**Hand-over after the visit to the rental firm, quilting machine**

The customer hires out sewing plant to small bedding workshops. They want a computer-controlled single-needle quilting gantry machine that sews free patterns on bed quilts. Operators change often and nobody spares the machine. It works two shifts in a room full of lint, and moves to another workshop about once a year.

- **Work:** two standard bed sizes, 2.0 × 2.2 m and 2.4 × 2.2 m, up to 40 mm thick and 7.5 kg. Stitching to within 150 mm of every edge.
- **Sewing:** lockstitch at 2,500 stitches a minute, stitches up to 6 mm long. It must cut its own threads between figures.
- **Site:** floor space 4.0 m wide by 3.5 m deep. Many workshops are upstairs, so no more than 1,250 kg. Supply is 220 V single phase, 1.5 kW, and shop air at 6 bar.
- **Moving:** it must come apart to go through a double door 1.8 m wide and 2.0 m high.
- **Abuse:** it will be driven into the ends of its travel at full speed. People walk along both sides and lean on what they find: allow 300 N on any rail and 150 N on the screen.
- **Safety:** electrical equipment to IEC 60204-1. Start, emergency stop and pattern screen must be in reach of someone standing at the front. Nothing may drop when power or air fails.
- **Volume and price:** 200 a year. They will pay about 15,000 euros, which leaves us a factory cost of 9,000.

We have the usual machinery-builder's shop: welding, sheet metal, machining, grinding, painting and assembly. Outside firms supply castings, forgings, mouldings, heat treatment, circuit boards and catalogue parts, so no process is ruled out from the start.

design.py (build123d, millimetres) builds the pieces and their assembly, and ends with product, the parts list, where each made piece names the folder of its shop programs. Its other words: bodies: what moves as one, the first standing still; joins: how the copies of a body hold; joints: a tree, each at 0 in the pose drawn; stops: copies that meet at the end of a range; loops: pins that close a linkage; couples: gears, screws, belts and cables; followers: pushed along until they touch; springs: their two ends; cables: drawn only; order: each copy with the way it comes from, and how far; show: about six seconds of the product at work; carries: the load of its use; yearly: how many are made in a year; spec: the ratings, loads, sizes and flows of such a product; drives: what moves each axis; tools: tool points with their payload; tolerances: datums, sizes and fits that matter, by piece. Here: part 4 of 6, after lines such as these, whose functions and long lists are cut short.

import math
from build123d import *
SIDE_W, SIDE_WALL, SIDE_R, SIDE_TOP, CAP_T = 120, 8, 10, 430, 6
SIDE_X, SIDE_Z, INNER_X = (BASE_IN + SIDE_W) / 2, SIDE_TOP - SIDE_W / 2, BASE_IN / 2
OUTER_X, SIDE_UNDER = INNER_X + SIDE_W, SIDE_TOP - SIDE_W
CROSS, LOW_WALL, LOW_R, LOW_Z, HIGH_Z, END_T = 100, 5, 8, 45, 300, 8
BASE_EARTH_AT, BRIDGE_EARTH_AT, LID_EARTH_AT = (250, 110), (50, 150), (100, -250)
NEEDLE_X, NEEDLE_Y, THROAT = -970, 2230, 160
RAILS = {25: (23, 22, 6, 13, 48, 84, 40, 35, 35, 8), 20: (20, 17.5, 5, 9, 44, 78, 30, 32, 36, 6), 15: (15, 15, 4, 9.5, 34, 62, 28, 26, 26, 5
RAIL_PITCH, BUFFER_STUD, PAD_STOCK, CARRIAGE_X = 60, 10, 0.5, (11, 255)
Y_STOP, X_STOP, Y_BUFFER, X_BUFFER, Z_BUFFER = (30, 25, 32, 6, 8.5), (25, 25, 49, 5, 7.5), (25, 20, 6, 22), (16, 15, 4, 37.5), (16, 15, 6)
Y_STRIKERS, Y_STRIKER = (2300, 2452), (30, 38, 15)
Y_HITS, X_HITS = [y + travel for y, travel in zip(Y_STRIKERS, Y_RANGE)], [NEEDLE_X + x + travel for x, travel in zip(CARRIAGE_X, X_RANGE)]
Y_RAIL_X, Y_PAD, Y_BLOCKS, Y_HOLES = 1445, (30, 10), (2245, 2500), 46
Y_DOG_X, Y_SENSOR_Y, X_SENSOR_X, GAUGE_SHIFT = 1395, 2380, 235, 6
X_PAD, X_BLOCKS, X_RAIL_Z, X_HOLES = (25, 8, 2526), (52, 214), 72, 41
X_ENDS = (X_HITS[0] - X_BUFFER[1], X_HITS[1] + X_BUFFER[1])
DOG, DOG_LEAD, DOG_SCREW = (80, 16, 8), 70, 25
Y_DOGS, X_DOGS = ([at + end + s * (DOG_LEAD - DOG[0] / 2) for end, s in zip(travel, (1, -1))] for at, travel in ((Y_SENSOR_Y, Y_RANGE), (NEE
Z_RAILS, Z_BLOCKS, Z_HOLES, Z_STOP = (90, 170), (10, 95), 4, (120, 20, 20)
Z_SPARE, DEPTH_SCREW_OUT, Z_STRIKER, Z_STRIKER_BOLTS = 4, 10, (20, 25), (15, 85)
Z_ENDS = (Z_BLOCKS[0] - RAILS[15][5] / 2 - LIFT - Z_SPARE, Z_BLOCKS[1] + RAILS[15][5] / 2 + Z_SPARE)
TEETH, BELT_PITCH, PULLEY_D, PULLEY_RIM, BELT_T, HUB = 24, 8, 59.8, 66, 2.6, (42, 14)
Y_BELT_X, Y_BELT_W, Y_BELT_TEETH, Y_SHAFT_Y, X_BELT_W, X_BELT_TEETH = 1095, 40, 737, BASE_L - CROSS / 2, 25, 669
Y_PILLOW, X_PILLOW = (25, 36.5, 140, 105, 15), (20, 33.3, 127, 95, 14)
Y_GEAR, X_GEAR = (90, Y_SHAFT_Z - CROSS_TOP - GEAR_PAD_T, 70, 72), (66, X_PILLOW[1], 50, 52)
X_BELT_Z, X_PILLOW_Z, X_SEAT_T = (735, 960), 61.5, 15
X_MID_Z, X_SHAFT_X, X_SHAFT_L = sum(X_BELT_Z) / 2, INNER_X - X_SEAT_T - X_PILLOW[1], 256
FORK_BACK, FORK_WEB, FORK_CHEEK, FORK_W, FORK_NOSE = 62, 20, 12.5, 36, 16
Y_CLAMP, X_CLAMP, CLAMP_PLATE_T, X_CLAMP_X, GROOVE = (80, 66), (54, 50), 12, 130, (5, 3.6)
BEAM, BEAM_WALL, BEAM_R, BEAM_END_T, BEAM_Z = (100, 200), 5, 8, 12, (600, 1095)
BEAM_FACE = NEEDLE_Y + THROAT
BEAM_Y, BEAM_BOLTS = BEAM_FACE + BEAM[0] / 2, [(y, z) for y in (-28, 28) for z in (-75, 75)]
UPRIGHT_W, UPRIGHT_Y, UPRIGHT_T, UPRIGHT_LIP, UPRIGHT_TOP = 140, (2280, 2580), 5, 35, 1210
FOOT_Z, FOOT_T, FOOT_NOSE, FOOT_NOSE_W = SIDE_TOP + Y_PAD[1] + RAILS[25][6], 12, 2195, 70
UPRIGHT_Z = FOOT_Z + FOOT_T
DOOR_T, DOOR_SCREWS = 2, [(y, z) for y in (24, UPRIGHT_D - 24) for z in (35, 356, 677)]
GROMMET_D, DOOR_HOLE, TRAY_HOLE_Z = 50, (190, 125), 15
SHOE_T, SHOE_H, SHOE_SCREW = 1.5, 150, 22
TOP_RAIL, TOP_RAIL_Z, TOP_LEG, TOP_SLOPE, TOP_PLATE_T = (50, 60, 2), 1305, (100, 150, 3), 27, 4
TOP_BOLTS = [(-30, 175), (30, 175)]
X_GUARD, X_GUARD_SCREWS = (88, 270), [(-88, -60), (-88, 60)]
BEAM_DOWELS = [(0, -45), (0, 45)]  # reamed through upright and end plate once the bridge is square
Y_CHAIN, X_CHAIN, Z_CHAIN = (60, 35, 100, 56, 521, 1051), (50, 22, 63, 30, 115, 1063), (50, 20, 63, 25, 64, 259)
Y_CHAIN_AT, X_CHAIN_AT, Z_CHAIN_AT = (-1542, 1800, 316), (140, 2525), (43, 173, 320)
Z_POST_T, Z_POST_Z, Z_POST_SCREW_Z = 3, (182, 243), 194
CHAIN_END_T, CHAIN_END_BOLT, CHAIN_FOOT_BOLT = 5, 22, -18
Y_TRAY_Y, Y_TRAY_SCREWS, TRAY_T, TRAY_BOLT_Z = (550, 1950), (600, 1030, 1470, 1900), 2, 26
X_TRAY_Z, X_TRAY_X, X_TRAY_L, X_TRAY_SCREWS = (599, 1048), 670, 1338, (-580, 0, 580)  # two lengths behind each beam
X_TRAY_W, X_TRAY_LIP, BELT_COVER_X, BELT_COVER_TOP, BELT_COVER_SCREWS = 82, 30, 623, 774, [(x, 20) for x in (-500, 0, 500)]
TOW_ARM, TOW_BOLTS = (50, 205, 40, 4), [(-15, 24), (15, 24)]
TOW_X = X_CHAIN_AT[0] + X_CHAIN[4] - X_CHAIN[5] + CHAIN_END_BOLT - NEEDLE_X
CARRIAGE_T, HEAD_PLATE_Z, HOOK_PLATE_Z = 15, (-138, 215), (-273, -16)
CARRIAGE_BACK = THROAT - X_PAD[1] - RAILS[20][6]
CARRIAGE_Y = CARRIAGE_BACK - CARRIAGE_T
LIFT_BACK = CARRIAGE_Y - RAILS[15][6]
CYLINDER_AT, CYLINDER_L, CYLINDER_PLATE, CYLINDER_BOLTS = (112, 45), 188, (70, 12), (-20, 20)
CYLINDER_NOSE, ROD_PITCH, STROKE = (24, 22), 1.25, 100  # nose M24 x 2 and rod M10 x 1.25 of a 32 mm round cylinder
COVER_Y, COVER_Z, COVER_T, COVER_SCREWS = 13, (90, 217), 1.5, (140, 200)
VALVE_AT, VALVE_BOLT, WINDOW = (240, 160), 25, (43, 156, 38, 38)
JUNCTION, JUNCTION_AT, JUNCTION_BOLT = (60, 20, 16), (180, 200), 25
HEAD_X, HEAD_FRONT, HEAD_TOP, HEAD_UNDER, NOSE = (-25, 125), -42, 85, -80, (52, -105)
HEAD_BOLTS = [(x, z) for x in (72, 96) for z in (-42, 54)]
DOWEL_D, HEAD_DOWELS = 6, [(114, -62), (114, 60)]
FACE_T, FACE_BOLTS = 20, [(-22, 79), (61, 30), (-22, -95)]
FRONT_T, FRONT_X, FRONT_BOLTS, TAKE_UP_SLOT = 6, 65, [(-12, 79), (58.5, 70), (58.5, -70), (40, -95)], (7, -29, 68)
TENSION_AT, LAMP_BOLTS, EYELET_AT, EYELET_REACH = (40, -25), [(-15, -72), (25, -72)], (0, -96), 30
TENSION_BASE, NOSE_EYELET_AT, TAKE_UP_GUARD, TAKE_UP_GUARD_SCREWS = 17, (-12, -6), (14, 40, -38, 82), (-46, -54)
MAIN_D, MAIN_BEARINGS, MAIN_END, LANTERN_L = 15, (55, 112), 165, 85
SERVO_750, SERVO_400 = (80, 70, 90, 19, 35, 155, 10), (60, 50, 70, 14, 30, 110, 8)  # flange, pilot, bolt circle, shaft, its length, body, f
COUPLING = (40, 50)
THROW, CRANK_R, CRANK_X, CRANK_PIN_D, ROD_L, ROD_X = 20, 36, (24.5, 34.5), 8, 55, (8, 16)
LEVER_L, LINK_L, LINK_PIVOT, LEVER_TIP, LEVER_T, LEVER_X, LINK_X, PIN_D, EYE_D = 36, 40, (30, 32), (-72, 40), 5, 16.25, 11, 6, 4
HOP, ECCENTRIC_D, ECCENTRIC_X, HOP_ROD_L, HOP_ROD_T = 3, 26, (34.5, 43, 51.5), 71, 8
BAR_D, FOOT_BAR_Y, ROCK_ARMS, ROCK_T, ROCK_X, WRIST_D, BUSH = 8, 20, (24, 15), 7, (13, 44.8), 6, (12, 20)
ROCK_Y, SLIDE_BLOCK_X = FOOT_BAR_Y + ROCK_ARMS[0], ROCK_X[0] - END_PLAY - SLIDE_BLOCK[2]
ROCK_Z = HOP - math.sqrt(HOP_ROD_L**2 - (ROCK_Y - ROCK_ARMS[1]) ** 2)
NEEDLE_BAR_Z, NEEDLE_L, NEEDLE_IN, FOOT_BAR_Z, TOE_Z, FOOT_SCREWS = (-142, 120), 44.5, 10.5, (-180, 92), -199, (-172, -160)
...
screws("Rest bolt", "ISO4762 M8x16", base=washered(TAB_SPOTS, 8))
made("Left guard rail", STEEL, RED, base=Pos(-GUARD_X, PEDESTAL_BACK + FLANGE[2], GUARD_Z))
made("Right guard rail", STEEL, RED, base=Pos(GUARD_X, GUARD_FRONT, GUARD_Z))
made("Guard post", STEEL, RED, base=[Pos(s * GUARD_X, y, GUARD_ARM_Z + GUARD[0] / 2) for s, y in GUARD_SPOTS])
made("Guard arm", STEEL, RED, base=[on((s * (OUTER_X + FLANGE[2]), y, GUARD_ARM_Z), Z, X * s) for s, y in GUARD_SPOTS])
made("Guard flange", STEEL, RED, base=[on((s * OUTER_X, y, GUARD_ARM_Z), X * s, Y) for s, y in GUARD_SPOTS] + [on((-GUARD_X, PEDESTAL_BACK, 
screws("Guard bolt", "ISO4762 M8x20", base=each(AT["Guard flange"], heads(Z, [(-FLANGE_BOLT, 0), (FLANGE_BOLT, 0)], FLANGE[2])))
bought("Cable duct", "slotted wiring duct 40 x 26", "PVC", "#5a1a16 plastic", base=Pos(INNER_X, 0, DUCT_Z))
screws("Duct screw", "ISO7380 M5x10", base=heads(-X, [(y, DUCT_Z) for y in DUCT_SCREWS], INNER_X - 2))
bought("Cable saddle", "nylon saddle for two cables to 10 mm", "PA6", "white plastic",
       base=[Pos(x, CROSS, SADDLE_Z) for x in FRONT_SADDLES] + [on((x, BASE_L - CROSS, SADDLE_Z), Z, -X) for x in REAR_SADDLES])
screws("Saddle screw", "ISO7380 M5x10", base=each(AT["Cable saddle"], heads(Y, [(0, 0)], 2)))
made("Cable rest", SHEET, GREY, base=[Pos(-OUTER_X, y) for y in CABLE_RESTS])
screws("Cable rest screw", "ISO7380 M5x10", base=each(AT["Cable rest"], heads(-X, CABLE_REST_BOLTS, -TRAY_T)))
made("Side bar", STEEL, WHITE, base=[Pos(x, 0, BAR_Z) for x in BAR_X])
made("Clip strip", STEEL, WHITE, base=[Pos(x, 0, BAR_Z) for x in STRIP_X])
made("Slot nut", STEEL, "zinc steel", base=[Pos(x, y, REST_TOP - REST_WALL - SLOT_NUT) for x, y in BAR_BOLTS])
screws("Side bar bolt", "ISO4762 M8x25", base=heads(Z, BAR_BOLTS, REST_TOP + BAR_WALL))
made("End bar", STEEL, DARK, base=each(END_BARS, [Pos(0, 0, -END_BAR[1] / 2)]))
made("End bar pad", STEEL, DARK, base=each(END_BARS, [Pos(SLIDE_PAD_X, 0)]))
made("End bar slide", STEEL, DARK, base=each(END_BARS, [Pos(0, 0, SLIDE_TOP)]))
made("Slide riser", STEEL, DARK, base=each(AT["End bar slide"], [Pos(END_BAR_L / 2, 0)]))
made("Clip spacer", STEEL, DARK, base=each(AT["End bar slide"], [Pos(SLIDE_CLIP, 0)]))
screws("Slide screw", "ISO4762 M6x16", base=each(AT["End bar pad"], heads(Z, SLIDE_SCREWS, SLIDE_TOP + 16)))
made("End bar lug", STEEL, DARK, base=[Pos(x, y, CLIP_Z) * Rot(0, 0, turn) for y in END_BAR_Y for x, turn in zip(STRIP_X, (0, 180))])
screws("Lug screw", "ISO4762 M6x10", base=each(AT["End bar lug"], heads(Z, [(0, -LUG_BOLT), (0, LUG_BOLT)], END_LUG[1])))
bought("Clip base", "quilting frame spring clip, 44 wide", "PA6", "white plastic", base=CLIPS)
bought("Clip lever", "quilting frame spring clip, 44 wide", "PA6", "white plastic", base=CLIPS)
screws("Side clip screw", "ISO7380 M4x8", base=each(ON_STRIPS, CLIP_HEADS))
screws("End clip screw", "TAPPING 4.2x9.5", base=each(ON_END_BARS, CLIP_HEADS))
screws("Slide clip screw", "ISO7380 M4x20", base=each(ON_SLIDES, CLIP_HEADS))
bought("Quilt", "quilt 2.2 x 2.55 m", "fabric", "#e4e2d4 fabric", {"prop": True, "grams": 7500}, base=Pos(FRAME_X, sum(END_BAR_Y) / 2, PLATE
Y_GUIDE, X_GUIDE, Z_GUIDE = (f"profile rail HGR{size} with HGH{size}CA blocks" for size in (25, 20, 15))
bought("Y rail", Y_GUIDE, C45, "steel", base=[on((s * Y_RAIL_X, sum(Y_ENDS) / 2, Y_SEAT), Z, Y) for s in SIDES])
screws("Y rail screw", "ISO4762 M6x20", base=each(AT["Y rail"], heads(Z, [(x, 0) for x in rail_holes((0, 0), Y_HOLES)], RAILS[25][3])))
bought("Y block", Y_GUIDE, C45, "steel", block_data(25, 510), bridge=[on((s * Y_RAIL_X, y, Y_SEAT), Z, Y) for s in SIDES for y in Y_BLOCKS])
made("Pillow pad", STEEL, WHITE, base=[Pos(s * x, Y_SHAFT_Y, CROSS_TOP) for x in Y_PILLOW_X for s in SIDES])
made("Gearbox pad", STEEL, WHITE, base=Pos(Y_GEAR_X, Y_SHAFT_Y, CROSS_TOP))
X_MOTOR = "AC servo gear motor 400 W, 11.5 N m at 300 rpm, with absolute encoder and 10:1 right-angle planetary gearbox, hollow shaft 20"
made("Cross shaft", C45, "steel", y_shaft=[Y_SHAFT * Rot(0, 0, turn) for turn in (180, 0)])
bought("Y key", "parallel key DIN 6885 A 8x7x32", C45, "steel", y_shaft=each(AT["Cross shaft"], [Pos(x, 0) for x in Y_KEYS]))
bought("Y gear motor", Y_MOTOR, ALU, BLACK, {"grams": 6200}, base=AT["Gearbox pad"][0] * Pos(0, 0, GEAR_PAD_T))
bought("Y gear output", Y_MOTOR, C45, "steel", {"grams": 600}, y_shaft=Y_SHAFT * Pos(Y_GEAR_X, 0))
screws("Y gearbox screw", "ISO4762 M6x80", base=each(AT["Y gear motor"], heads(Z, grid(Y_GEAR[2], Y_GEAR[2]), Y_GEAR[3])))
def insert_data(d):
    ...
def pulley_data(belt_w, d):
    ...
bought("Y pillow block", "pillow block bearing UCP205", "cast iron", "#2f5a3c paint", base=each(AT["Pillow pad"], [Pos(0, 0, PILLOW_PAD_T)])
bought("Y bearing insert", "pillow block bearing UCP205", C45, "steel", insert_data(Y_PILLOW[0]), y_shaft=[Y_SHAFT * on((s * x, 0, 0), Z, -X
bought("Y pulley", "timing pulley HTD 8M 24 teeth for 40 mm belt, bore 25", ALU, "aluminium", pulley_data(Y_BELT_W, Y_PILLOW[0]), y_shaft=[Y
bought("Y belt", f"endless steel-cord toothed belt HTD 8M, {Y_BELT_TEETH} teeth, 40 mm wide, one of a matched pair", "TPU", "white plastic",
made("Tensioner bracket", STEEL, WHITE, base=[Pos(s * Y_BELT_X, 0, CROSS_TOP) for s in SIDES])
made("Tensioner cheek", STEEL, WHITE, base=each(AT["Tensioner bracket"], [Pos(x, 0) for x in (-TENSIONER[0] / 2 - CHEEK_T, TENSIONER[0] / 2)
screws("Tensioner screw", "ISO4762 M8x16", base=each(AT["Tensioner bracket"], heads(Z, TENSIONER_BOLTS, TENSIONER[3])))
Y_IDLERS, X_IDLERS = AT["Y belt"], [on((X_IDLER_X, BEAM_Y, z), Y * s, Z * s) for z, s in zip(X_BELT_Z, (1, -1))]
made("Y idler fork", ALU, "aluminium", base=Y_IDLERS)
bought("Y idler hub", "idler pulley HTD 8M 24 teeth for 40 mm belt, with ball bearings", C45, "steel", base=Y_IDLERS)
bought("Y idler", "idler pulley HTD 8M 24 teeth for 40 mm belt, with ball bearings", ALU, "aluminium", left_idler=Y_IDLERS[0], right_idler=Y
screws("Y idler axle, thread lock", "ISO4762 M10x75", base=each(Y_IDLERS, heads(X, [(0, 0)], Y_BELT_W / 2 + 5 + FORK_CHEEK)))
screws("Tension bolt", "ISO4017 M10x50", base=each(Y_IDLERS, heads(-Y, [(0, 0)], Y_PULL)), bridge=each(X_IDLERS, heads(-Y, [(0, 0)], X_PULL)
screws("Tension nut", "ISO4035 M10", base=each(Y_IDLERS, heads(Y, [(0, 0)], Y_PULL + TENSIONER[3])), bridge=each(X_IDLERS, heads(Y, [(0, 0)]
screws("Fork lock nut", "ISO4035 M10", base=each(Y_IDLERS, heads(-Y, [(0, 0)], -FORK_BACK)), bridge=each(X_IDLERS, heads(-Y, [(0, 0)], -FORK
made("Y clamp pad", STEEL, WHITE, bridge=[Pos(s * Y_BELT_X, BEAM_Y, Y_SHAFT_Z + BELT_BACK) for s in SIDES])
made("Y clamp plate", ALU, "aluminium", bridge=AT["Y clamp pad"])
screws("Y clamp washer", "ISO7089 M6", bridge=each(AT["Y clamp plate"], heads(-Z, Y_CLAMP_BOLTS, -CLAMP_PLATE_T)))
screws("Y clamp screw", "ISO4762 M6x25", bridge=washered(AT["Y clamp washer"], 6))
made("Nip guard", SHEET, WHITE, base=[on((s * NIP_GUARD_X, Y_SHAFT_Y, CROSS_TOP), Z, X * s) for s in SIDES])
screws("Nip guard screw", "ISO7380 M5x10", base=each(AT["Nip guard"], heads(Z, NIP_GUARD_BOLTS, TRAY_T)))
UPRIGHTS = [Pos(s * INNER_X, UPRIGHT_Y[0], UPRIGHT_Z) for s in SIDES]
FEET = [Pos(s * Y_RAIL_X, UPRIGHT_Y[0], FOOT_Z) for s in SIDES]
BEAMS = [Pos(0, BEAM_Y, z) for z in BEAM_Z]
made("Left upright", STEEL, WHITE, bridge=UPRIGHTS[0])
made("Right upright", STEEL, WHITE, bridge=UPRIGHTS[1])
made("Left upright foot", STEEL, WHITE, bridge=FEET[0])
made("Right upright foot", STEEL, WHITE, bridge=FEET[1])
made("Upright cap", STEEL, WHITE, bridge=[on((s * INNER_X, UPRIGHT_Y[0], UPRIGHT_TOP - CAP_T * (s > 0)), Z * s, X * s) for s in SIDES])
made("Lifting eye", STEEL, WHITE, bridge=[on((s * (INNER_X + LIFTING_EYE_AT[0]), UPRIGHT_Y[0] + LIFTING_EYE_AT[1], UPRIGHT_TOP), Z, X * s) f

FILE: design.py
made("Y striker", STEEL, WHITE, bridge=[on((s * Y_DOG_X, y, FOOT_Z - Y_STRIKER[1] / 2), way, X) for s in SIDES for y, way in zip(Y_STRIKERS, (Y, -Y))])
screws("Y block screw", "ISO4762 M6x18", bridge=heads(Z, y_block_bolts(), FOOT_T, FEET[0]))
screws("Y slot washer", "ISO7089 M6", bridge=heads(Z, y_block_bolts(), FOOT_T, FEET[1]))
screws("Y slot screw", "ISO4762 M6x20", bridge=washered(AT["Y slot washer"], 6))
made("Left door", SHEET, WHITE, bridge=UPRIGHTS[0] * Pos(-UPRIGHT_W - DOOR_T, 0))
made("Right door", SHEET, WHITE, bridge=UPRIGHTS[1] * Pos(UPRIGHT_W, 0))
screws("Door screw, thread lock", "ISO7380 M5x8", bridge=[p for s, frame in zip(SIDES, UPRIGHTS) for p in heads(X * s, DOOR_SCREWS, s * (UPRIGHT_W + DOOR_T), frame)])
made("Shoe", SHEET, WHITE, bridge=[Pos(s * Y_RAIL_X, FOOT_NOSE, UPRIGHT_Z) for s in SIDES])
screws("Shoe screw, thread lock", "ISO7380 M4x8", bridge=each(AT["Shoe"], heads(-Y, [(s * SHOE_SCREW, -FOOT_T / 2) for s in SIDES], -SHOE_T)))
made("Lower beam", STEEL, WHITE, bridge=BEAMS[0])
made("Upper beam", STEEL, WHITE, bridge=BEAMS[1])
made("Beam end plate", STEEL, WHITE, bridge=each(BEAMS, [Pos(-INNER_X, 0), Pos(INNER_X - BEAM_END_T, 0)]))
screws("Beam bolt, thread lock", "ISO4762 M10x20", bridge=each(BEAMS, [p for s in SIDES for p in heads(X * s, BEAM_BOLTS, s * (INNER_X + UPRIGHT_T))]))
screws("Beam dowel", "ISO2338 8x16", bridge=each(BEAMS, [p for s in SIDES for p in heads(X * s, BEAM_DOWELS, s * (INNER_X + UPRIGHT_T - 16))]))
RAIL_LEVELS = [z + s * X_RAIL_Z for z in BEAM_Z for s in SIDES]
made("X rail pad", STEEL, WHITE, bridge=[on((sum(X_ENDS) / 2, BEAM_FACE, z), -Y, X) for z in RAIL_LEVELS])
bought("X rail", X_GUIDE, C45, "steel", bridge=each(AT["X rail pad"], [Pos(0, 0, X_PAD[1])]))
screws("X rail screw", "ISO4762 M5x16", bridge=each(AT["X rail"], heads(Z, [(x, 0) for x in rail_holes((0, 0), X_HOLES)], RAILS[20][3])))
X_BLOCK_SPOTS = [on((NEEDLE_X + x, BEAM_FACE - X_PAD[1], z), -Y, X) for z in RAIL_LEVELS for x in X_BLOCKS]
bought("X block", X_GUIDE, C45, "steel", block_data(20, 300), hook_carriage=X_BLOCK_SPOTS[:4], head_carriage=X_BLOCK_SPOTS[4:])
Y_STOP_LINES = [on((s * Y_DOG_X, sum(Y_HITS) / 2, SIDE_TOP), Z, Y) for s in SIDES]
for axis, body, lines, ends, stop, buffer, screw in (("Y", "base", Y_STOP_LINES, Y_HITS, Y_STOP, Y_BUFFER, "M6x40"), ("X", "bridge", AT["X rail"], X_HITS, X_STOP, X_BUFFER, "M5x55")):
    reach = (ends[1] - ends[0]) / 2 + buffer[1]
    made(f"{axis} stop", STEEL, "zinc steel", **{body: each(lines, [on((s * reach, 0, 0), Z, X * s) for s in SIDES])})
    bought(f"{axis} buffer", f"polyurethane buffer {buffer[0]} x {buffer[1]} with M{buffer[2]} stud", "TPU", "#d8d4c0 plastic", stud(buffer[2], 0, -BUFFER_STUD),
           **{body: each(AT[f"{axis} stop"], heads(-X, [(0, buffer[3])], 0))})
    screws(f"{axis} stop screw", f"ISO4762 {screw}", **{body: each(AT[f"{axis} stop"], heads(Z, [(stop[1] / 2, s * stop[4]) for s in SIDES], stop[2]))})
DOGS = {"base": [on((-Y_DOG_X, y, SIDE_TOP), Z, Y) for y in Y_DOGS], "bridge": [on((x, BEAM_FACE, BEAM_Z[1]), -Y, X) for x in X_DOGS]}

made("Switch dog", STEEL, "zinc steel", **DOGS)
screws("Dog screw, thread lock", "ISO10642 M5x16", **{body: each(dogs, heads(Z, DOG_SCREWS, DOG[2])) for body, dogs in DOGS.items()})
bought("Home switch", "inductive home and limit switch M12, 24 V", "brass C360", "chrome", stud(12, 0, 62, 1),
       bridge=Pos(-Y_DOG_X, Y_SENSOR_Y, SIDE_TOP + 10), head_carriage=on((NEEDLE_X + X_SENSOR_X, BEAM_FACE - 10, BEAM_Z[1]), -Y))
bought("Switch nut", "lock nut M12 x 1", "brass C360", "chrome", {"threads": [thread(12, (0, 0, 0), (0, 0, 4), pitch=1)]},
       bridge=[on((-Y_DOG_X, Y_SENSOR_Y, z), way) for z, way in ((UPRIGHT_Z, Z), (FOOT_Z, -Z))],
       head_carriage=[HEAD * on((X_SENSOR_X, y, HEAD_BEAM_Z), way) for y, way in ((CARRIAGE_Y, -Y), (CARRIAGE_BACK, Y))])
TOP_LEG_X = INNER_X + UPRIGHT_W - TOP_LEG[0] / 2
made("Top rail foot", STEEL, RED, bridge=[Pos(s * TOP_LEG_X, UPRIGHT_Y[0], UPRIGHT_TOP) for s in SIDES])
made("Top rail leg", STEEL, RED, bridge=[on((s * TOP_LEG_X, UPRIGHT_Y[0] + TOP_LEG[1] / 2, UPRIGHT_TOP + TOP_PLATE_T), Z, X * s) for s in SIDES])
made("Top rail cap", STEEL, RED, bridge=each(AT["Top rail leg"], [Pos(0, 0, TOP_LEG_H) * Rot(0, TOP_SLOPE, 0)]))
made("Top rail", STEEL, RED, bridge=Pos(0, UPRIGHT_Y[0] + TOP_LEG[1] - TOP_RAIL[0] / 2 - 2, TOP_RAIL_Z - TOP_RAIL[1] / 2))
screws("Top rail screw, thread lock", "ISO4762 M6x10", bridge=each(AT["Top rail foot"], heads(Z, TOP_BOLTS, TOP_PLATE_T)))

# X drive
X_SEAT, X_SHAFT = on((INNER_X, BEAM_Y, X_MID_Z), -X, -Z), on((X_SHAFT_X, BEAM_Y, X_MID_Z), -X, Z)
made("X drive seat", STEEL, WHITE, bridge=X_SEAT)
made("Upright shaft", C45, "steel", x_shaft=X_SHAFT)
bought("X key", "parallel key DIN 6885 A 6x6x22", C45, "steel", x_shaft=[X_SHAFT * Pos(z - X_MID_Z, 0) for z in (X_BELT_Z[0], X_MID_Z, X_BELT_Z[1])])
bought("X gear motor", X_MOTOR, ALU, BLACK, {"grams": 2900}, bridge=X_SEAT * Pos(0, 0, X_SEAT_T))
bought("X gear output", X_MOTOR, C45, "steel", {"grams": 300}, x_shaft=X_SHAFT)
screws("X gearbox screw", "ISO4762 M6x60", bridge=each(AT["X gear motor"], heads(Z, grid(X_GEAR[2], X_GEAR[2]), X_GEAR[3])))
bought("X pillow block", "pillow block bearing UCP204", "cast iron", "#2f5a3c paint", bridge=[X_SEAT * Pos(-s * X_PILLOW_Z, 0, X_SEAT_T) for s in SIDES])
bought("X bearing insert", "pillow block bearing UCP204", C45, "steel", insert_data(X_PILLOW[0]), x_shaft=[X_SHAFT * on((s * X_PILLOW_Z, 0, 0), Z, -X * s) for s in SIDES])
Y_FEET, X_FEET = (each(AT[f"{axis} pillow block"], heads(Z, [(0, s * size[3] / 2) for s in SIDES], size[4])) for axis, size in (("Y", Y_PILLOW), ("X", X_PILLOW)))
screws("Pillow washer", "ISO7089 M10", base=Y_FEET, bridge=X_FEET)
screws("Pillow bolt", "ISO4762 M10x30", base=washered(Y_FEET, 10), bridge=washered(X_FEET, 10))
bought("X pulley", "timing pulley HTD 8M 24 teeth for 25 mm belt, bore 20", ALU, "aluminium", pulley_data(X_BELT_W, X_PILLOW[0]), x_shaft=[X_SHAFT * on((z - X_MID_Z, 0, 0), Z, -X * s) for z, s in zip(X_BELT_Z, SIDES)])
screws("Insert set screw, thread lock", "ISO4026 M6x6", y_shaft=each(AT["Y bearing insert"], [Pos(15, 0, Y_PILLOW[0] / 2 + 6)]), x_shaft=each(AT["X bearing insert"], [Pos(15, 0, X_PILLOW[0] / 2 + 6)]))
screws("Pulley set screw, thread lock", "ISO4026 M6x8", y_shaft=each(AT["Y pulley"], heads(Y, [(Y_BELT_W / 2 + 3 + HUB[1] / 2, 0)], Y_PILLOW[0] / 2 + 8)),
       x_shaft=each(AT["X pulley"], heads(Y, [(X_BELT_W / 2 + 3 + HUB[1] / 2, 0)], X_PILLOW[0] / 2 + 8)))
bought("X belt", f"endless steel-cord toothed belt HTD 8M, {X_BELT_TEETH} teeth, 25 mm wide, one of a matched pair", "TPU", "white plastic", bridge=X_IDLERS)
made("X idler fork", ALU, "aluminium", bridge=X_IDLERS)
bought("X idler hub", "idler pulley HTD 8M 24 teeth for 25 mm belt, with ball bearings", C45, "steel", bridge=X_IDLERS)
bought("X idler", "idler pulley HTD 8M 24 teeth for 25 mm belt, with ball bearings", ALU, "aluminium", lower_idler=X_IDLERS[0], upper_idler=X_IDLERS[1])
screws("X idler axle, thread lock", "ISO4762 M10x60", bridge=each(X_IDLERS, heads(X, [(0, 0)], X_BELT_W / 2 + 5 + FORK_CHEEK)))
made("X drive guard", SHEET, "#ead9d4 paint", bridge=Pos(INNER_X, BEAM_Y, X_MID_Z))
screws("X guard screw, thread lock", "ISO7380 M5x8", bridge=each(AT["X drive guard"], heads(-X, X_GUARD_SCREWS, -TRAY_T)))

# Carriages
made("Head carriage", ALU, BLACK, head_carriage=HEAD)
made("Hook carriage", ALU, "aluminium", hook_carriage=HOOK)
screws("X block screw", "ISO4762 M5x14", hook_carriage=heads(-Y, x_block_bolts(HOOK_BEAM_Z), BLOCK_SEAT, HOOK), head_carriage=heads(-Y, x_block_bolts(HEAD_BEAM_Z), BLOCK_SEAT, HEAD))
X_CLAMPS = [Pos(NEEDLE_X + X_CLAMP_X, NEEDLE_Y + CARRIAGE_BACK, z) for z in X_BELT_Z]
X_GRIPS = each(X_CLAMPS, [on((0, X_CLAMP_L, 0), -Y, Z)])
made("X clamp block", ALU, "aluminium", hook_carriage=X_CLAMPS[0], head_carriage=X_CLAMPS[1])
made("X clamp plate", ALU, "aluminium", hook_carriage=X_GRIPS[0], head_carriage=X_GRIPS[1])
screws("Head clamp screw, thread lock", "ISO4762 M5x70", head_carriage=heads(-Y, clamp_bolts(HEAD_BELT_Z), CLAMP_SEAT, HEAD))
screws("Hook clamp washer", "ISO7089 M5", hook_carriage=heads(-Y, clamp_bolts(HOOK_BELT_Z), CARRIAGE_Y, HOOK))
screws("Hook clamp screw, thread lock", "ISO4762 M5x80", hook_carriage=washered(AT["Hook clamp washer"], 5))
TOWS = [HOOK * Pos(TOW_X, CARRIAGE_BACK, HOOK_TOW_Z) * Rot(0, 180, 0), HEAD * Pos(TOW_X, CARRIAGE_BACK, HEAD_TOW_Z)]
made("Tow arm", STEEL, BLACK, hook_carriage=TOWS[0], head_carriage=TOWS[1])
screws("Tow arm screw, thread lock", "ISO4762 M5x14", hook_carriage=heads(Y, TOW_BOLTS, TOW_ARM[3], TOWS[0]), head_carriage=heads(Y, TOW_BOLTS, TOW_ARM[3], TOWS[1]))
bought("Z rail", Z_GUIDE, C45, "steel", head_carriage=[HEAD * on((x, CARRIAGE_Y, sum(Z_ENDS) / 2), -Y, Z) for x in Z_RAILS])
screws("Z rail screw", "ISO4762 M4x16", head_carriage=each(AT["Z rail"], heads(Z, [(x, 0) for x in rail_holes((0, 0), Z_HOLES)], RAILS[15][3])))
bought("Z block", Z_GUIDE, C45, "steel", block_data(15, 180), head=[HEAD * on((x, CARRIAGE_Y, z), -Y, Z) for x in Z_RAILS for z in Z_BLOCKS])
made("Lift stop", STEEL, "blackened steel", head_carriage=[HEAD * Pos(*Z_STOP_AT, z) for z in Z_STOPS])
screws("Lift stop screw", "ISO7380 M6x30", head_carriage=heads(-Y, [(x, z) for z in Z_STOPS for x in Z_RAILS], CARRIAGE_Y - Z_STOP[1], HEAD))
screws("Depth screw", "ISO4017 M6x40", head_carriage=heads(-Z, [Z_STOP_AT], Z_ENDS[0] + DEPTH_SCREW_OUT - 40, HEAD))
screws("Depth lock nut", "ISO4032 M6", head_carriage=heads(-Z, [Z_STOP_AT], Z_ENDS[0] - Z_STOP[2], HEAD))
bought("Z buffer", "polyurethane buffer 16 x 15 with M6 stud", "TPU", "#d8d4c0 plastic", stud(Z_BUFFER[2], 0, -BUFFER_STUD), head_carriage=heads(-Z, [Z_STOP_AT], Z_ENDS[1], HEAD))
made("Lift plate", ALU, BLACK, head=HEAD)
made("Lift striker", C45, "blackened steel", head=HEAD)
screws("Striker screw, thread lock", "ISO4762 M5x20", head=heads(-Y, Z_STRIKER_HOLES, Z_STRIKER_SEAT, HEAD))
screws("Head dowel", "ISO2338 6x20", head=heads(-Y, HEAD_DOWELS, LIFT_BACK, HEAD))
screws("Z block screw", "ISO4762 M4x12", head=heads(-Y, z_block_bolts(), Z_BLOCK_SEAT, HEAD))
CYLINDER = f"air cylinder, bore 32, stroke {STROKE}, 6 bar, with extended rod, flow controls and magnetic position sensor"
made("Cylinder plate", ALU, BLACK, head_carriage=HEAD * Pos(*CYLINDER_AT, HEAD_PLATE_Z[1]))
screws("Cylinder plate screw", "ISO4762 M6x25", head_carriage=heads(Z, [(CYLINDER_AT[0] + x, CARRIAGE_Y + CARRIAGE_T / 2) for x in CYLINDER_BOLTS], HEAD_PLATE_Z[1] + CYLINDER_PLATE[1], HEAD))
bought("Lift cylinder", CYLINDER, ALU, "aluminium", {"grams": 330, **stud(CYLINDER_NOSE[0], 0, -CYLINDER_NOSE[1], 2)}, head_carriage=AT["Cylinder plate"][0] * Pos(0, 0, CYLINDER_PLATE[1]))
bought("Cylinder rod", CYLINDER, C45, "chrome", {"grams": 220, **stud(10, 8 - ROD_OUT, -15 - ROD_OUT, ROD_PITCH)}, head=AT["Lift cylinder"][0])
bought("Cylinder nut", "lock nut M24 x 2", STEEL, "zinc steel", {"threads": [thread(CYLINDER_NOSE[0], (0, 0, 0), (0, 0, 8), pitch=2)]}, head_carriage=AT["Cylinder plate"][0] * on((0, 0, 0), -Z, X))
screws("Cylinder rod nut", f"ISO4035 M10x{ROD_PITCH}", head=HEAD * Pos(*CYLINDER_AT, HEAD_TOP))
bought("Lift valve", "5/2 solenoid valve 24 V 3 W, with a pilot check on the lifting side", ALU, "aluminium", {"grams": 130}, head_carriage=HEAD * Pos(VALVE_AT[0], CARRIAGE_Y, VALVE_AT[1]))
screws("Valve screw", "ISO4762 M3x35", head_carriage=each(AT["Lift valve"], heads(-Y, [(0, -VALVE_BOLT), (0, VALVE_BOLT)], -28)))
bought("Junction box", "sensor and actuator junction box, 6 keyed M8 sockets, 24 V 4 A", "PA6", "#2c2c30 plastic", head_carriage=HEAD * on((JUNCTION_AT[0], CARRIAGE_Y, JUNCTION_AT[1]), -Y, X))
screws("Junction box screw", "ISO4762 M3x25", head_carriage=each(AT["Junction box"], heads(Z, [(s * JUNCTION_BOLT, 0) for s in SIDES], JUNCTION[2])))
made("Carriage cover", SHEET, "#d9dcc4 paint", head_carriage=HEAD)
screws("Carriage cover screw, thread lock", "ISO7380 M4x8", head_carriage=[p for s, x in zip(SIDES, CARRIAGE_X) for p in heads(X * s, [(CARRIAGE_Y + CARRIAGE_T / 2, z) for z in COVER_SCREWS], x + s * COVER_T, HEAD)])


# Cable chains
def moving_end(size):
    return Pos(size[4] - size[5], 0, 2 * size[2] + size[1])


def chain_foot(size):
    return heads(Z, [(CHAIN_FOOT_BOLT, s * size[0] / 4) for s in SIDES], 3)


def chain_tow(size, t):
    return heads(Z, [(CHAIN_END_BOLT, s * size[0] / 4) for s in SIDES], CHAIN_END_T + t)


made("Y chain tray", SHEET, GREY, base=Pos(-OUTER_X, 0, Y_CHAIN_AT[2]))
made("X chain tray", SHEET, "#3a3a3a paint", bridge=[Pos(s * X_TRAY_X, BEAM_FACE + BEAM[0], z) for z in X_TRAY_Z for s in (-1, 1)])
screws("Tray screw, thread lock", "ISO7380 M5x10", base=each(AT["Y chain tray"], heads(-X, [(y, TRAY_BOLT_Z) for y in Y_TRAY_SCREWS], -TRAY_T)),
       bridge=each(AT["X chain tray"], heads(Y, [(x, TRAY_BOLT_Z) for x in X_TRAY_SCREWS], TRAY_T)))
bought("Y cable chain", "cable chain 60 x 35, R100", "PA6", "black plastic", base=on(Y_CHAIN_AT, Z, -Y))
bought("X cable chain", "cable chain 50 x 22, R63", "PA6", "black plastic", bridge=[Pos(*X_CHAIN_AT, z) for z in X_TRAY_Z])
bought("Z cable chain", "cable chain 50 x 20, R63", "PA6", "black plastic", head_carriage=HEAD * on(Z_CHAIN_AT, -Y, Z))
X_CHAIN_ENDS = each(AT["X cable chain"], [moving_end(X_CHAIN)])
bought("Y chain end", "steel end connector for chain 60 x 35", STEEL, "blackened steel", chain_end_data(Y_CHAIN), bridge=AT["Y cable chain"][0] * moving_end(Y_CHAIN))
bought("X chain end", "steel end connector for chain 50 x 22", STEEL, "blackened steel", chain_end_data(X_CHAIN), hook_carriage=X_CHAIN_ENDS[0], head_carriage=X_CHAIN_ENDS[1])
bought("Z chain end", "steel end connector for chain 50 x 20", STEEL, "blackened steel", chain_end_data(Z_CHAIN), head=AT["Z cable chain"][0] * moving_end(Z_CHAIN))
screws("Chain foot screw", "ISO7380 M4x8", base=each(AT["Y cable chain"], chain_foot(Y_CHAIN)), bridge=each(AT["X cable chain"], chain_foot(X_CHAIN)), head_carriage=each(AT["Z cable chain"], chain_foot(Z_CHAIN)))
screws("Tray nut", "CLINCH M4", **{body: each(AT["Chain foot screw"][some], [on((0, 0, -3 - TRAY_T), -Z)]) for body, some in (("base", slice(2)), ("bridge", slice(2, 6)))})
screws("Chain end screw, thread lock", "ISO7380 M4x6", bridge=each(AT["Y chain end"], chain_tow(Y_CHAIN, TRAY_T)), head=each(AT["Z chain end"], chain_tow(Z_CHAIN, TRAY_T)))
screws("Tow screw, thread lock", "ISO7380 M4x8", hook_carriage=each(X_CHAIN_ENDS[:1], chain_tow(X_CHAIN, TOW_ARM[3])), head_carriage=each(X_CHAIN_ENDS[1:], chain_tow(X_CHAIN, TOW_ARM[3])))
made("Chain box", SHEET, GREY, bridge=Pos(AT["Y chain end"][0].position + (-BOX_CHAIN_X, -CHAIN_END_BOLT - 35, CHAIN_END_T)))
made("Z chain bracket", SHEET, BLACK, head=HEAD)
screws("Z bracket screw, thread lock", "ISO7380 M4x8", head=heads(Z, Z_BRACKET_BOLTS, HEAD_TOP + TRAY_T, HEAD))
made("Z chain post", SHEET, BLACK, head_carriage=HEAD)
screws("Z post screw, thread lock", "ISO7380 M4x14", head_carriage=heads(-Y, Z_POST_BOLTS, CARRIAGE_Y - Z_POST_T, HEAD))
made("Belt cover", SHEET, WHITE, bridge=[Pos(s * BELT_COVER_X, BEAM_FACE + BEAM[0], X_TRAY_Z[0]) for s in SIDES])
screws("Belt cover screw", "TAPPING 4.2x9.5", bridge=each(AT["Belt cover"], heads(Y, BELT_COVER_SCREWS, X_TRAY_W + TRAY_T)))


# Sewing head, with the needle at the top of its stroke
def knee(a, ra, b, rb):
    """Where two links of lengths ra and rb from a and b meet."""
    a, b = Vector(a), Vector(b)
    span = (b - a).length
    return a + ((b - a) * (ra / span)).rotate(Axis.Z, math.degrees(math.acos((ra**2 + span**2 - rb**2) / (2 * ra * span))))


def hung(eye, toward):
    """The place of a rod that hangs from an eye toward a point."""
    way = Vector(toward) - Vector(eye)
    return HEAD * Pos(0, *eye) * Rot(math.degrees(math.atan2(way.X, -way.Y)), 0, 0)


CRANK_PIN, WRIST, ROCK_PIN, HOP_PIN = (0, THROW), (0, THROW - ROD_L), *[(ROCK_Y - arm, ROCK_Z) for arm in ROCK_ARMS]
KNEE = tuple(knee(CRANK_PIN, LEVER_L, LINK_PIVOT, LINK_L))[:2]
NEEDLE_MOTOR, HOOK_MOTOR = "AC servo motor 750 W 2.4 N m 3000 rpm, encoder with index, flange 80", "AC servo motor 400 W 1.3 N m 3000 rpm, encoder with index, flange 60"
made("Head housing", ALU, BLACK, head=HEAD)
PIECES["Head housing"]["threads"] = [thread(10, (*CYLINDER_AT, HEAD_TOP), (*CYLINDER_AT, HEAD_TOP - 21), pitch=ROD_PITCH)]
screws("Head screw", "ISO4762 M6x60", head=heads(-Y, HEAD_BOLTS, HEAD_BOLT_SEAT, HEAD))
made("Face cover", ALU, BLACK, head=HEAD)
screws("Face cover screw", "ISO4762 M4x25", head=heads(-X, FACE_BOLTS, HEAD_X[0] - FACE_T, HEAD))
made("Front plate", ALU, "#1e5fa8 paint", head=HEAD)
screws("Front plate screw, thread lock", "ISO7380 M4x14", head=heads(-Y, FRONT_BOLTS, HEAD_FRONT - FRONT_T, HEAD))
bought("Thread tensioner", "thread tensioner with check spring, thread-break sensor and release solenoid 24 V 6 W", C45, "chrome", stud(5, 0, -5), head=heads(-Y, [TENSION_AT], HEAD_FRONT - FRONT_T, HEAD))
bought("Thread eyelet", "ceramic thread eyelet on an M5 post", C45, "chrome", stud(5, 0, -FRONT_T),
       head=[HEAD * on((EYELET_AT[0], FRONT_Y, EYELET_AT[1]), -Y, X), HEAD * on((*NOSE_EYELET_AT, NOSE[1]), -Z, X)])
made("Take-up guard", "stainless steel 304", "stainless steel", head=HEAD)
screws("Take-up guard screw, thread lock", "ISO7380 M3x6", head=heads(-Y, TAKE_UP_GUARD_BOLTS, FRONT_Y - COVER_T, HEAD))
bought("Oil cup", "wick-feed oil cup M5", "brass C360", "brass", stud(5, 0, -6), head=heads(Z, OIL_HOLES, HEAD_TOP, HEAD))
bought("Work lamp", "LED sewing lamp 24 V 3 W", "PC", "#4aa8ff plastic", head=HEAD * on((0, HEAD_FRONT - FRONT_T, LAMP_BOLTS[0][1]), -Y, X))
screws("Lamp screw", "ISO4762 M3x20", head=heads(-Y, LAMP_BOLTS, HEAD_FRONT - FRONT_T - 14, HEAD))
bought("Bush", "sintered bronze bush 8 x 12 x 20", "sintered bronze", "bronze",
       head=[HEAD * Pos(*p, z) for p in BARS for z in (NOSE[1], HEAD_TOP - BUSH[1])] + heads(X, [(ROCK_Y, ROCK_Z)], ROCK_BUSHES[0], HEAD) + heads(X, [(ROCK_Y, ROCK_Z)], ROCK_BUSHES[1], HEAD))
MAIN_SEATS = [HEAD * on((x, 0, 0), X) for x in MAIN_BEARINGS]
screws("Main bearing outer", "BEARING 6002", head=MAIN_SEATS)
screws("Main bearing inner", "BEARING 6002", main_shaft=MAIN_SEATS)
bought("Main disc spring", "ball-bearing disc spring 31.7 x 20.4 x 0.4", "spring steel", "blackened steel", {"flexible": True}, head=MAIN_SEATS[1] * Pos(0, 0, 9))
made("Main shaft", C45, "steel", main_shaft=HEAD)
made("Crank", C45, "blackened steel", main_shaft=HEAD)
screws("Crank set screw, thread lock", "ISO4026 M6x12", main_shaft=heads(-Y, [(MAIN_FLATS[0], 0)], -MAIN_FLAT - 12, HEAD))
made("Crank pin", CASE, "steel", main_shaft=HEAD * Pos(0, *CRANK_PIN))
made("Eccentric", C45, "steel", main_shaft=HEAD * Pos(0, 0, HOP))
screws("Eccentric set screw, thread lock", "ISO4026 M5x8", main_shaft=heads(-Y, [(MAIN_FLATS[1], 0)], -MAIN_FLAT - 8, HEAD))
made("Motor lantern", ALU, BLACK, head=HEAD * Pos(HEAD_X[1], 0))
bought("Needle motor", NEEDLE_MOTOR, ALU, BLACK, {"grams": 2100}, head=HEAD * on((MOTOR_X, 0, 0), -X, -Y))
bought("Needle motor rotor", NEEDLE_MOTOR, C45, "steel", {"grams": 700}, main_shaft=AT["Needle motor"][0])
screws("Needle motor screw", "ISO4762 M6x110", head=heads(X, motor_bolts(SERVO_750), MOTOR_X + SERVO_750[6], HEAD))

bought("Coupling", "backlash-free jaw coupling 40 x 50, bores 15 and 19", ALU, "aluminium",
       {"threads": [thread(5, (x, -COUPLING[0] / 2, 0), (x, -d / 2, 0)) for x, d in ((-COUPLING_SCREW, MAIN_D), (COUPLING_SCREW, SERVO_750[3]))]}, main_shaft=HEAD * Pos(COUPLING_X, 0))
screws("Coupling set screw, thread lock", "ISO4026 M5x8", main_shaft=[AT["Coupling"][0] * on((x, -r - 8, 0), -Y) for x, r in ((-COUPLING_SCREW, MAIN_FLAT), (COUPLING_SCREW, SERVO_750[3] / 2))])
made("Needle rod", "aluminium 7075-T6", "aluminium", needle_rod=hung(CRANK_PIN, WRIST))
bought("Needle bearing", "drawn cup needle bearing HK0808, greased", "bearing steel 100Cr6", "steel", needle_rod=HEAD * on((ROD_X[0], *CRANK_PIN), X), take_up=HEAD * on((LEVER_X, *CRANK_PIN), X))
bought("Wrist bush", "sintered bronze bush 6 x 8 x 8", "sintered bronze", "bronze", needle_rod=HEAD * on((ROD_X[0], *WRIST), X))
made("Needle bar", C45, "steel", needle_bar=HEAD)
made("Needle holder", "stainless steel 420", "stainless steel", needle_bar=HEAD)
made("Needle bar clamp", C45, "steel", needle_bar=HEAD * Pos(0, *WRIST))
bought("Needle", "sewing machine needle DPx35, size 21", "tool steel O1", "chrome", needle_bar=HEAD * Pos(0, 0, HOLDER_Z + NEEDLE_IN))
screws("Needle screw", "ISO4026 M3x3", needle_bar=heads(-X, [(0, HOLDER_Z + 6)], -4, HEAD))
made("Take-up lever", "aluminium 7075-T6", "aluminium", take_up=hung(CRANK_PIN, KNEE) * Rot(180, 0, 0))
bought("Take-up eyelet", "polished thread eyelet 2 x 4 x 5, hardened", "stainless steel 420", "chrome", take_up=AT["Take-up lever"][0] * on((LEVER_X, *LEVER_TIP), X))
made("Lever pin", ALLOY, "steel", take_up=HEAD * Pos(0, *KNEE))
made("Take-up link", "phosphor bronze", "bronze", take_up_link=hung(LINK_PIVOT, KNEE))
made("Link stud", ALLOY, "steel", head=HEAD * Pos(0, *LINK_PIVOT))
made("Hop rod", "phosphor bronze", "bronze", hop_rod=hung((0, HOP), HOP_PIN))
made("Rock shaft", ALLOY, "steel", rock_shaft=HEAD * Pos(0, ROCK_Y, ROCK_Z))
made("Rock crank", C45, "blackened steel", rock_shaft=HEAD * Pos(ROCK_X[0], ROCK_Y, ROCK_Z))
made("Rear rock crank", C45, "blackened steel", rock_shaft=HEAD * Pos(ROCK_X[1], ROCK_Y, ROCK_Z))
screws("Front rock pin", "ISO2338 6x12", rock_shaft=HEAD * on((ROCK_X[0] + ROCK_T, *ROCK_PIN), -X))
screws("Rear rock pin", "ISO2338 6x16", rock_shaft=HEAD * on((ROCK_X[1] + ROCK_T, *HOP_PIN), -X))
bought("Set collar", "set collar DIN 705 A, bore 8", STEEL, "zinc steel", {"threads": [thread(4, (0, COLLAR[0] / 2, COLLAR[1] / 2), (0, BAR_D / 2, COLLAR[1] / 2))]}, rock_shaft=HEAD * on((COLLAR_X, ROCK_Y, ROCK_Z), X, -Z))
screws("Rock shaft screw, thread lock", "ISO4026 M4x5", rock_shaft=heads(Y, [(x, ROCK_Z) for x in ROCK_FLATS], ROCK_Y + ROCK_FLAT + 5, HEAD))
made("Foot bar", C45, "steel", foot_bar=HEAD * Pos(0, FOOT_BAR_Y))
made("Foot bar block", "phosphor bronze", "bronze", foot_block=HEAD * Pos(0, *ROCK_PIN))
made("Slide block", "cast iron", "cast iron", slide_block=HEAD * Pos(SLIDE_BLOCK_X, *ROCK_PIN))
made("Foot bar collar", "phosphor bronze", "bronze", foot_bar=HEAD * Pos(0, FOOT_BAR_Y, FOOT_COLLAR_Z))
made("Foot spring", "spring steel", "steel", head=HEAD * Pos(0, FOOT_BAR_Y, FOOT_SPRING_Z[0]))
screws("Foot guide pin", "ISO2338 6x60", head=HEAD * Pos(0, FOOT_BAR_Y + FORK_Y, GUIDE_PIN_Z))
screws("Needle bar screw, thread lock", "ISO4026 M5x6", needle_bar=heads(-X, [WRIST], -(BAR_D - PLAY) / 2 - 6, HEAD))
screws("Foot bar screw, thread lock", "ISO4026 M4x5", foot_bar=heads(-X, [(FOOT_BAR_Y, FOOT_COLLAR_Z + FOOT_COLLAR_H / 2)], -(BAR_D - PLAY) / 2 - 5, HEAD))
made("Presser foot", "stainless steel 304", "stainless steel", foot_bar=HEAD)
made("Foot cup", "stainless steel 304", "stainless steel", foot_bar=HEAD * Pos(0, 0, TOE_Z))
screws("Presser foot screw", "ISO7380 M3x8", foot_bar=heads(-Y, [(0, z) for z in FOOT_SCREWS], FOOT_BAR_Y - FOOT_FLAT - TOE_T, HEAD))
MAST = HEAD * Pos(*MAST_AT, SERVO_750[0] / 2)
made("Thread mast", C45, "#c9cbbf paint", head=MAST)
screws("Mast stud, thread lock", "ISO4026 M8x25", head=MAST * Pos(0, 0, 14))
made("Spool tray", ALU, "#c9cbbf paint", head=HEAD * Pos(*MAST_AT, SPOOL_Z))
made("Thread guide", ALU, "#c9cbbf paint", head=MAST * Pos(0, 0, MAST_L - 20))
screws("Tray set screw, thread lock", "ISO4026 M6x8", head=heads(X, [(0, SPOOL_T / 2)], MAST_D / 2 + 8, AT["Spool tray"][0]))
screws("Guide set screw, thread lock", "ISO4026 M4x6", head=heads(X, [(0, GUIDE_T / 2)], MAST_D / 2 + 6, AT["Thread guide"][0]))
bought("Guide eyelet", "polished thread eyelet for a 5.5 mm hole", "stainless steel 304", "chrome", head=AT["Thread guide"][0] * Pos(-GUIDE_REACH, 0))
screws("Spool pin", "ISO4017 M6x80", head=AT["Spool tray"][0] * on((*CONE_FROM_MAST, 0), -Z))
bought("Thread cone", "cone of sewing thread", "fabric", "#3c3c58 fabric", {"prop": True, "grams": 150}, head=AT["Spool tray"][0] * Pos(*CONE_FROM_MAST, SPOOL_T))

# Hook unit
HOOK_AXIS, ROTARY_HOOK, SOLENOID = HOOK * Pos(0, 0, HOOK_Z), "oversize rotary hook with basket and bobbin case", "rotary solenoid 48 x 27, 24 V 48 W pulsed, 0.4 N m over 25 degrees, with return spring and position sensor"
made("Hook housing", ALU, "aluminium", hook_carriage=HOOK)
screws("Hook housing screw", "ISO4762 M6x25", hook_carriage=heads(Y, HOOK_BOLTS, CARRIAGE_BACK, HOOK))
screws("Hook dowel", "ISO2338 6x24", hook_carriage=heads(-Y, HOOK_DOWELS, CARRIAGE_BACK, HOOK))
HOOK_SEATS = [HOOK_AXIS * on((x, 0, 0), X) for x in HOOK_BEARINGS]
screws("Hook bearing outer", "BEARING 6000", hook_carriage=HOOK_SEATS)
screws("Hook bearing inner", "BEARING 6000", hook_shaft=HOOK_SEATS)
bought("Hook disc spring", "ball-bearing disc spring 25.7 x 14.3 x 0.4", "spring steel", "blackened steel", {"flexible": True}, hook_carriage=HOOK_SEATS[1] * Pos(0, 0, 8))
made("Hook shaft", C45, "steel", hook_shaft=HOOK_AXIS)
HOOK_TIMED = HOOK_AXIS * Rot(180 - 2 * LOOP_ANGLE - POINT_LEAD, 0, 0)
HOOK_SCREWS = [Rot(turn, 0, 0) * Pos(HOOK_SCREW_X, 0, (HOOK_SHAFT_D - PLAY) / 2 + 4) for turn in (0, 120, 240)]
bought("Rotary hook", ROTARY_HOOK, "tool steel O1", "chrome", {"threads": [thread(4, (p * Pos(0, 0, 1)).position, (p * Pos(0, 0, -4)).position) for p in HOOK_SCREWS]}, hook_shaft=HOOK_TIMED)
screws("Hook set screw, thread lock", "ISO4026 M4x4", hook_shaft=each([HOOK_TIMED], HOOK_SCREWS))
bought("Bobbin basket", ROTARY_HOOK, "tool steel O1", "chrome", hook_carriage=HOOK_AXIS)
bought("Bobbin case", ROTARY_HOOK, "tool steel O1", "chrome", hook_carriage=HOOK_AXIS)
made("Basket finger", "stainless steel 304", "stainless steel", hook_carriage=HOOK)
screws("Finger screw", "ISO7380 M3x8", hook_carriage=heads(Z, FINGER_BOLTS, SHELF_Z[1] + 2, HOOK))
made("Needle plate", "stainless steel 304", "stainless steel", hook_carriage=HOOK)
screws("Needle plate screw", "ISO10642 M3x10", hook_carriage=heads(Z, PLATE_BOLTS, 0, HOOK))
made("Fixed knife", "tool steel O1", "steel", hook_carriage=HOOK * Pos(0, 0, -PLATE_T))
PIECES["Fixed knife"]["flexible"] = True
made("Knife clamp", "stainless steel 304", "stainless steel", hook_carriage=AT["Fixed knife"][0] * Pos(0, 0, -FIXED_T - KNIFE_CLAMP_T))
screws("Fixed knife screw", "ISO7380 M3x4", hook_carriage=heads(-Z, FIXED_KNIFE_BOLTS, 0, AT["Knife clamp"][0]))
bought("Trimmer solenoid", SOLENOID, STEEL, "zinc steel", {"grams": 300, "threads": [thread(3, (0, s * SOLENOID_BOLT, 0), (0, s * SOLENOID_BOLT, -8)) for s in SIDES]}, hook_carriage=HOOK * Pos(*KNIFE_AT, SHELF_Z[0]))
screws("Solenoid screw", "ISO7380 M3x16", hook_carriage=heads(Z, SOLENOID_BOLTS, SHELF_Z[1], HOOK))
ROTOR_TOP = KNIFE_Z + KNIFE_T - SHELF_Z[0]
bought("Solenoid rotor", SOLENOID, STEEL, "steel", {"grams": 25, "threads": [thread(3, (0, 0, ROTOR_TOP - 0.1), (0, 0, ROTOR_TOP - 8.5))]}, knife=AT["Trimmer solenoid"][0] * Rot(0, 0, KNIFE_REST))
made("Moving knife", "tool steel O1", "steel", knife=HOOK * Pos(*KNIFE_AT, KNIFE_Z) * Rot(0, 0, KNIFE_REST))
screws("Knife screw, thread lock", "ISO7380 M3x6", knife=HOOK * Pos(*KNIFE_AT, KNIFE_Z + KNIFE_T))
made("Hook motor plate", ALU, "aluminium", hook_carriage=HOOK)

screws("Hook plate washer", "ISO7089 M5", hook_carriage=heads(X, HOOK_MOTOR_BOLTS, HOOK_X[1] + HOOK_MOTOR_T, HOOK))
screws("Hook plate screw", "ISO7380 M5x20", hook_carriage=washered(AT["Hook plate washer"], 5))
bought("Hook motor", HOOK_MOTOR, ALU, BLACK, {"grams": 950}, hook_carriage=HOOK * on((HOOK_X[1], 0, HOOK_MOTOR_Z), X, -Y))
bought("Hook motor rotor", HOOK_MOTOR, C45, "steel", {"grams": 350}, hook_rotor=AT["Hook motor"][0])
screws("Hook motor screw", "ISO4762 M5x16", hook_carriage=heads(-X, motor_bolts(SERVO_400, 0, HOOK_MOTOR_Z), HOOK_X[1] - SERVO_400[6], HOOK))
bought("Motor pulley", "timing pulley HTD 5M 32 teeth, bore 14", ALU, "aluminium", {"threads": [thread(4, (0, -23, 0), (0, -SERVO_400[3] / 2, 0))]}, hook_rotor=HOOK * Pos(HOOK_PULLEY_X, 0, HOOK_MOTOR_Z))
bought("Hook pulley", "timing pulley HTD 5M 16 teeth, bore 10", ALU, "aluminium", {"threads": [thread(4, (0, -10, 0), (0, -HOOK_SHAFT_D / 2, 0))]}, hook_shaft=HOOK_AXIS * Pos(HOOK_PULLEY_X, 0))
screws("Small pulley screw, thread lock", "ISO4026 M4x5", hook_rotor=heads(-Y, [(0, 0)], -SERVO_400[3] / 2 - 5, AT["Motor pulley"][0]), hook_shaft=heads(-Y, [(0, 0)], -(HOOK_SHAFT_D - PLAY) / 2 - 5, AT["Hook pulley"][0]))
bought("Hook belt", "toothed belt HTD 300-5M, 15 mm wide", "rubber", "black rubber", hook_carriage=AT["Motor pulley"][0] * Rot(90, 0, 0))
made("Hook belt guard", SHEET, WHITE, hook_carriage=HOOK)
screws("Hook guard screw, thread lock", "ISO7380 M4x8", hook_carriage=[p for s in SIDES for p in heads(Y * s, [(HOOK_X[1] + HOOK_MOTOR_T / 2, HOOK_GUARD_SCREW_Z)], s * (HOOK_GUARD_Y + COVER_T), HOOK)])

# Pedestal
PANEL = "10.1 inch colour touch panel 24 V with keys and USB"
made("Pedestal post", STEEL, WHITE, base=Pos(*PEDESTAL_AT, PEDESTAL_Z[0]))
made("Pedestal arm", STEEL, WHITE, base=Pos(PEDESTAL_AT[0] + PEDESTAL[0] / 2, PEDESTAL_AT[1], ARM_Z))
made("Pedestal flange", STEEL, WHITE, base=Pos(-OUTER_X - END_T, 0))
made("Pedestal cap", STEEL, WHITE, base=Pos(*PEDESTAL_AT, PEDESTAL_Z[1]))
screws("Pedestal bolt", "ISO4762 M8x16", base=heads(-X, PEDESTAL_BOLTS, -OUTER_X - END_T))
BUTTONS = on((PEDESTAL_AT[0], PEDESTAL_AT[1] - PEDESTAL[0] / 2, BUTTON_Z), -Y, X)
PANEL_THREAD = {"threads": [thread(22, (0, 0, 0), (0, 0, 15), pitch=1)]}
made("Button plate", SHEET, "#8b8f88 paint", base=BUTTONS)
made("Button rim", SHEET, "#55585c paint", base=BUTTONS * Pos(0, 0, BUTTON_PLATE[2]))
screws("Button plate screw", "ISO7380 M4x10", base=heads(Z, BUTTON_SCREWS, 2 * BUTTON_PLATE[2], BUTTONS))
bought("Start button", "lit push button head 22 mm, green", "PC", "#2fe0c0 plastic", stud(22, 0, -14, 1), base=BUTTONS * Pos(0, BUTTON_PITCH / 2, BUTTON_PLATE[2]))
bought("Stop button", "emergency stop button head 22 mm, latching", "PC", "#8c1018 plastic", stud(22, 0, -14, 1), base=BUTTONS * Pos(0, -BUTTON_PITCH / 2, BUTTON_PLATE[2]))
bought("Reset button", "push button head 22 mm, blue", "PC", "#2050c0 plastic", stud(22, 0, -14, 1), base=BUTTONS * Pos(0, 0, BUTTON_PLATE[2]))
bought("Contact block", "contact block 22 mm, two poles, 24 V 3 A", "PA6", "black plastic", PANEL_THREAD,
       base=[BUTTONS * on((0, s * BUTTON_PITCH / 2, 0), -Z, X) for s in (1, -1, 0)])
made("Stand foot", STEEL, BLACK, base=STAND_PLACE)
made("Stand tube", STEEL, BLACK, base=STAND_PLACE)
made("Stand plate", STEEL, BLACK, base=STAND_PLACE * STAND_TOP)
bought("Screen housing", PANEL, "ABS", "#35157a plastic", {"grams": 1100, "threads": [thread(4, (*p, -SCREEN[2]), (*p, 9 - SCREEN[2])) for p in VESA]}, base=SCREEN_PLACE)
bought("Screen display", PANEL, "glass", "#7fcbd8 plastic", base=SCREEN_PLACE)
bought("Screen key", PANEL, "ABS", "white plastic", base=[SCREEN_PLACE * Pos(38 - 26 * k, KEYS_Y) for k in range(6)])
screws("Stand screw", "ISO4762 M4x10", base=heads(Z, ring_of(3, STAND_BOLT, -90), UPRIGHT_T, STAND_PLACE))
screws("Screen screw", "ISO7380 M4x10", base=each(AT["Stand plate"], heads(-Z, VESA, 0)))

# Cabinet
CAB_W, CAB_L = CABINET[0] / 2, CABINET[1] / 2
made("Cabinet body", SHEET, GREY, base=CAB)
made("Cabinet front", SHEET, GREY, base=CAB * Pos(0, -CAB_L - CABINET_T))
made("Cabinet back", SHEET, GREY, base=CAB * Pos(0, CAB_L))
made("Cabinet lid", SHEET, GREY, base=CAB * Pos(0, 0, CABINET[2]))
screws("Lid screw", "ISO7380 M4x8", base=heads(Z, LID_SCREWS, CABINET[2] + CABINET_T, CAB))
screws("Cabinet bolt", "ISO4762 M8x10", base=heads(-X, [(y, z - CABINET_Z) for y, z in CABINET_BOLTS], CAB_W - CABINET_T, CAB))
screws("Cabinet foot", "FOOT 30x15", base=[CAB * Pos(40 - CAB_W, s * (CAB_L - 60) - 35) for s in SIDES])
for title, what, finish, grams in (
    ("Servo drive", "AC servo drive 230 V 750 W, 4.5 A, 13 A peak, step and direction, with alarm and index outputs", "#2c2c30 plastic", 1100),
    ("Mains filter", "mains filter 250 V 16 A", "aluminium", 300),
    ("Circuit breaker", "circuit breaker with earth-leakage trip, 2 poles, C16", "white plastic", 220),
    ("Contactor", "contactor 18 A, coil 24 V", "#55585c plastic", 350),
    ("Safety relay", "two-channel safety relay 24 V with manual reset", "yellow plastic", 200),
    ("Power supply", "power supply 230 V to 24 V 6.5 A", "aluminium", 480),
    ("Terminal strip", "terminal strip 20 ways, 4 mm2, 32 A", "#9a9c9e plastic", 200),
):
    bought(title, what, "PA6", finish, {"grams": grams}, base=[CAB * Pos(x, y, CABINET_T) for x, y in UNITS[title][3]])
UNIT_BOLTS = [p for title in UNITS for p in unit_screws(title)]
screws("Unit screw", "ISO7380 M4x8", base=heads(Z, UNIT_BOLTS, CABINET_T + 3, CAB))
screws("Floor nut", "CLINCH M4", base=heads(-Z, UNIT_BOLTS, 0, CAB))
screws("Lip nut", "CLINCH M4", base=heads(-Z, LID_SCREWS, CABINET[2] - CABINET_T, CAB))
screws("Back nut", "CLINCH M4", base=heads(Y, FAN_BOLTS, CAB_L + CABINET_T, CAB) + heads(-Y, REGULATOR_BOLTS + DUMP_BOLTS, CAB_L, CAB))
# Cabinet and lid have an earth stud each, base and bridge an earth screw; the paint is masked off under the lugs
STUDS = [CAB * Pos(*EARTH_AT, CABINET_T), CAB * on((*LID_EARTH_AT, CABINET[2]), -Z, X)]
BASE_EARTH, BRIDGE_EARTH, ON_LUG = on((-OUTER_X, *BASE_EARTH_AT), -X, -Z), FEET[0] * on((*BRIDGE_EARTH_AT, FOOT_T), Z, Y), Pos(0, 0, LOCK_T + LUG_T)
screws("Earth stud", "STUD M5x12", base=each(STUDS, [Pos(0, 0, -CABINET_T)]))
bought("Earth lock washer", "toothed lock washer DIN 6798 A 5.3", "spring steel", "zinc steel", base=[*STUDS, BASE_EARTH], bridge=BRIDGE_EARTH)
bought("Earth lug", "ring terminal M5 for 2.5 mm2", "copper", "copper", base=each([*STUDS, BASE_EARTH], [Pos(0, 0, LOCK_T)]), bridge=BRIDGE_EARTH * Pos(0, 0, LOCK_T))
screws("Earth nut", "ISO4032 M5", base=each(STUDS, [ON_LUG]))
screws("Earth screw", "ISO4762 M5x8", base=BASE_EARTH * ON_LUG, bridge=BRIDGE_EARTH * ON_LUG)
bought("Mains plug", "mains plug 250 V 16 A with earth", "PVC", "black plastic", {"grams": 60}, base=CAB * on((GLAND_AT[0], CAB_L + CORD_L, PLUG_D / 2 - CABINET_Z), Z, Y))
screws("Board standoff", f"STANDOFF M3x{STANDOFF_L}", base=[CAB * Pos(BOARD_AT[0] + x, BOARD_AT[1] + y) for x, y in BOARD_HOLES])
made("Control board", "FR4", "green", base=CAB * Pos(*BOARD_AT, STANDOFF_L))
screws("Board screw", "ISO7380 M3x8", base=each(AT["Control board"], heads(Z, BOARD_HOLES, BOARD[2])))
bought("Fan", "fan 80 x 25, 24 V 2 W", "PBT-GF30", "black plastic", {"grams": 80}, base=CAB * on((FAN_AT[0], CAB_L, FAN_AT[1]), -Y, X))
screws("Fan screw", "ISO4762 M4x30", base=each(AT["Fan"], heads(Z, grid(2 * FAN_BOLT, 2 * FAN_BOLT), 25)))
bought("Front filter", "flame-retardant filter mat 76 x 104 in a self-adhesive snap frame", "ABS", "black plastic", {"grams": 30}, base=CAB * on((FRONT_FILTER_AT[0], -CAB_L - CABINET_T, FRONT_FILTER_AT[1]), -Y, X))
bought("Back filter", "flame-retardant filter mat 76 x 60 in a self-adhesive snap frame", "ABS", "black plastic", {"grams": 20}, base=CAB * on((FAN_AT[0], CAB_L + CABINET_T, FAN_AT[1]), Y, X))
bought("Isolator knob", "rotary isolator handle 22 mm", "PA6", "red plastic", stud(22, 0, -14, 1), base=heads(-X, [ISOLATOR_AT], -CAB_W, CAB))
bought("Isolator switch", "mains isolator switch, 2 poles, 250 V 20 A", "PA6", "black plastic", PANEL_THREAD, base=CAB * on((CABINET_T - CAB_W, *ISOLATOR_AT), X, Y))
screws("Mains gland", "GLAND M16", base=heads(Y, [GLAND_AT], CAB_L + CABINET_T, CAB))
screws("Gland nut", "ISO4035 M16x1.5", base=heads(-Y, [GLAND_AT], CAB_L, CAB))
bought("Air regulator", "air filter regulator G1/4, 6 bar", ALU, "#2c2c30 plastic", {"grams": 250}, base=CAB * Pos(REGULATOR_AT[0], CAB_L + CABINET_T, REGULATOR_AT[1]))
screws("Regulator screw", "ISO7380 M4x8", base=heads(Y, REGULATOR_BOLTS, CAB_L + CABINET_T + 3, CAB))
bought("Dump valve", "3/2 soft-start and dump valve G1/8, 24 V 3 W, exhausts when off", ALU, "aluminium", {"grams": 150}, base=CAB * Pos(DUMP_AT[0], CAB_L + CABINET_T, DUMP_AT[1]))
screws("Dump valve screw", "ISO4762 M4x45", base=heads(Y, DUMP_BOLTS, CAB_L + CABINET_T + DUMP_DEPTH, CAB))
# The grommets' plugs, which fill the gaps round the cables, are left out
bought("Grommet", "rubber grommet for a 50 mm hole in 2 mm sheet, with a split plug cut to its cables", "rubber", "black rubber",
       base=heads(Y, [FRONT_HOLE], -CAB_L - CABINET_T, CAB) + heads(Y, [BACK_HOLE], CAB_L, CAB), bridge=heads(X, [DOOR_HOLE], 0, AT["Left door"][0]))
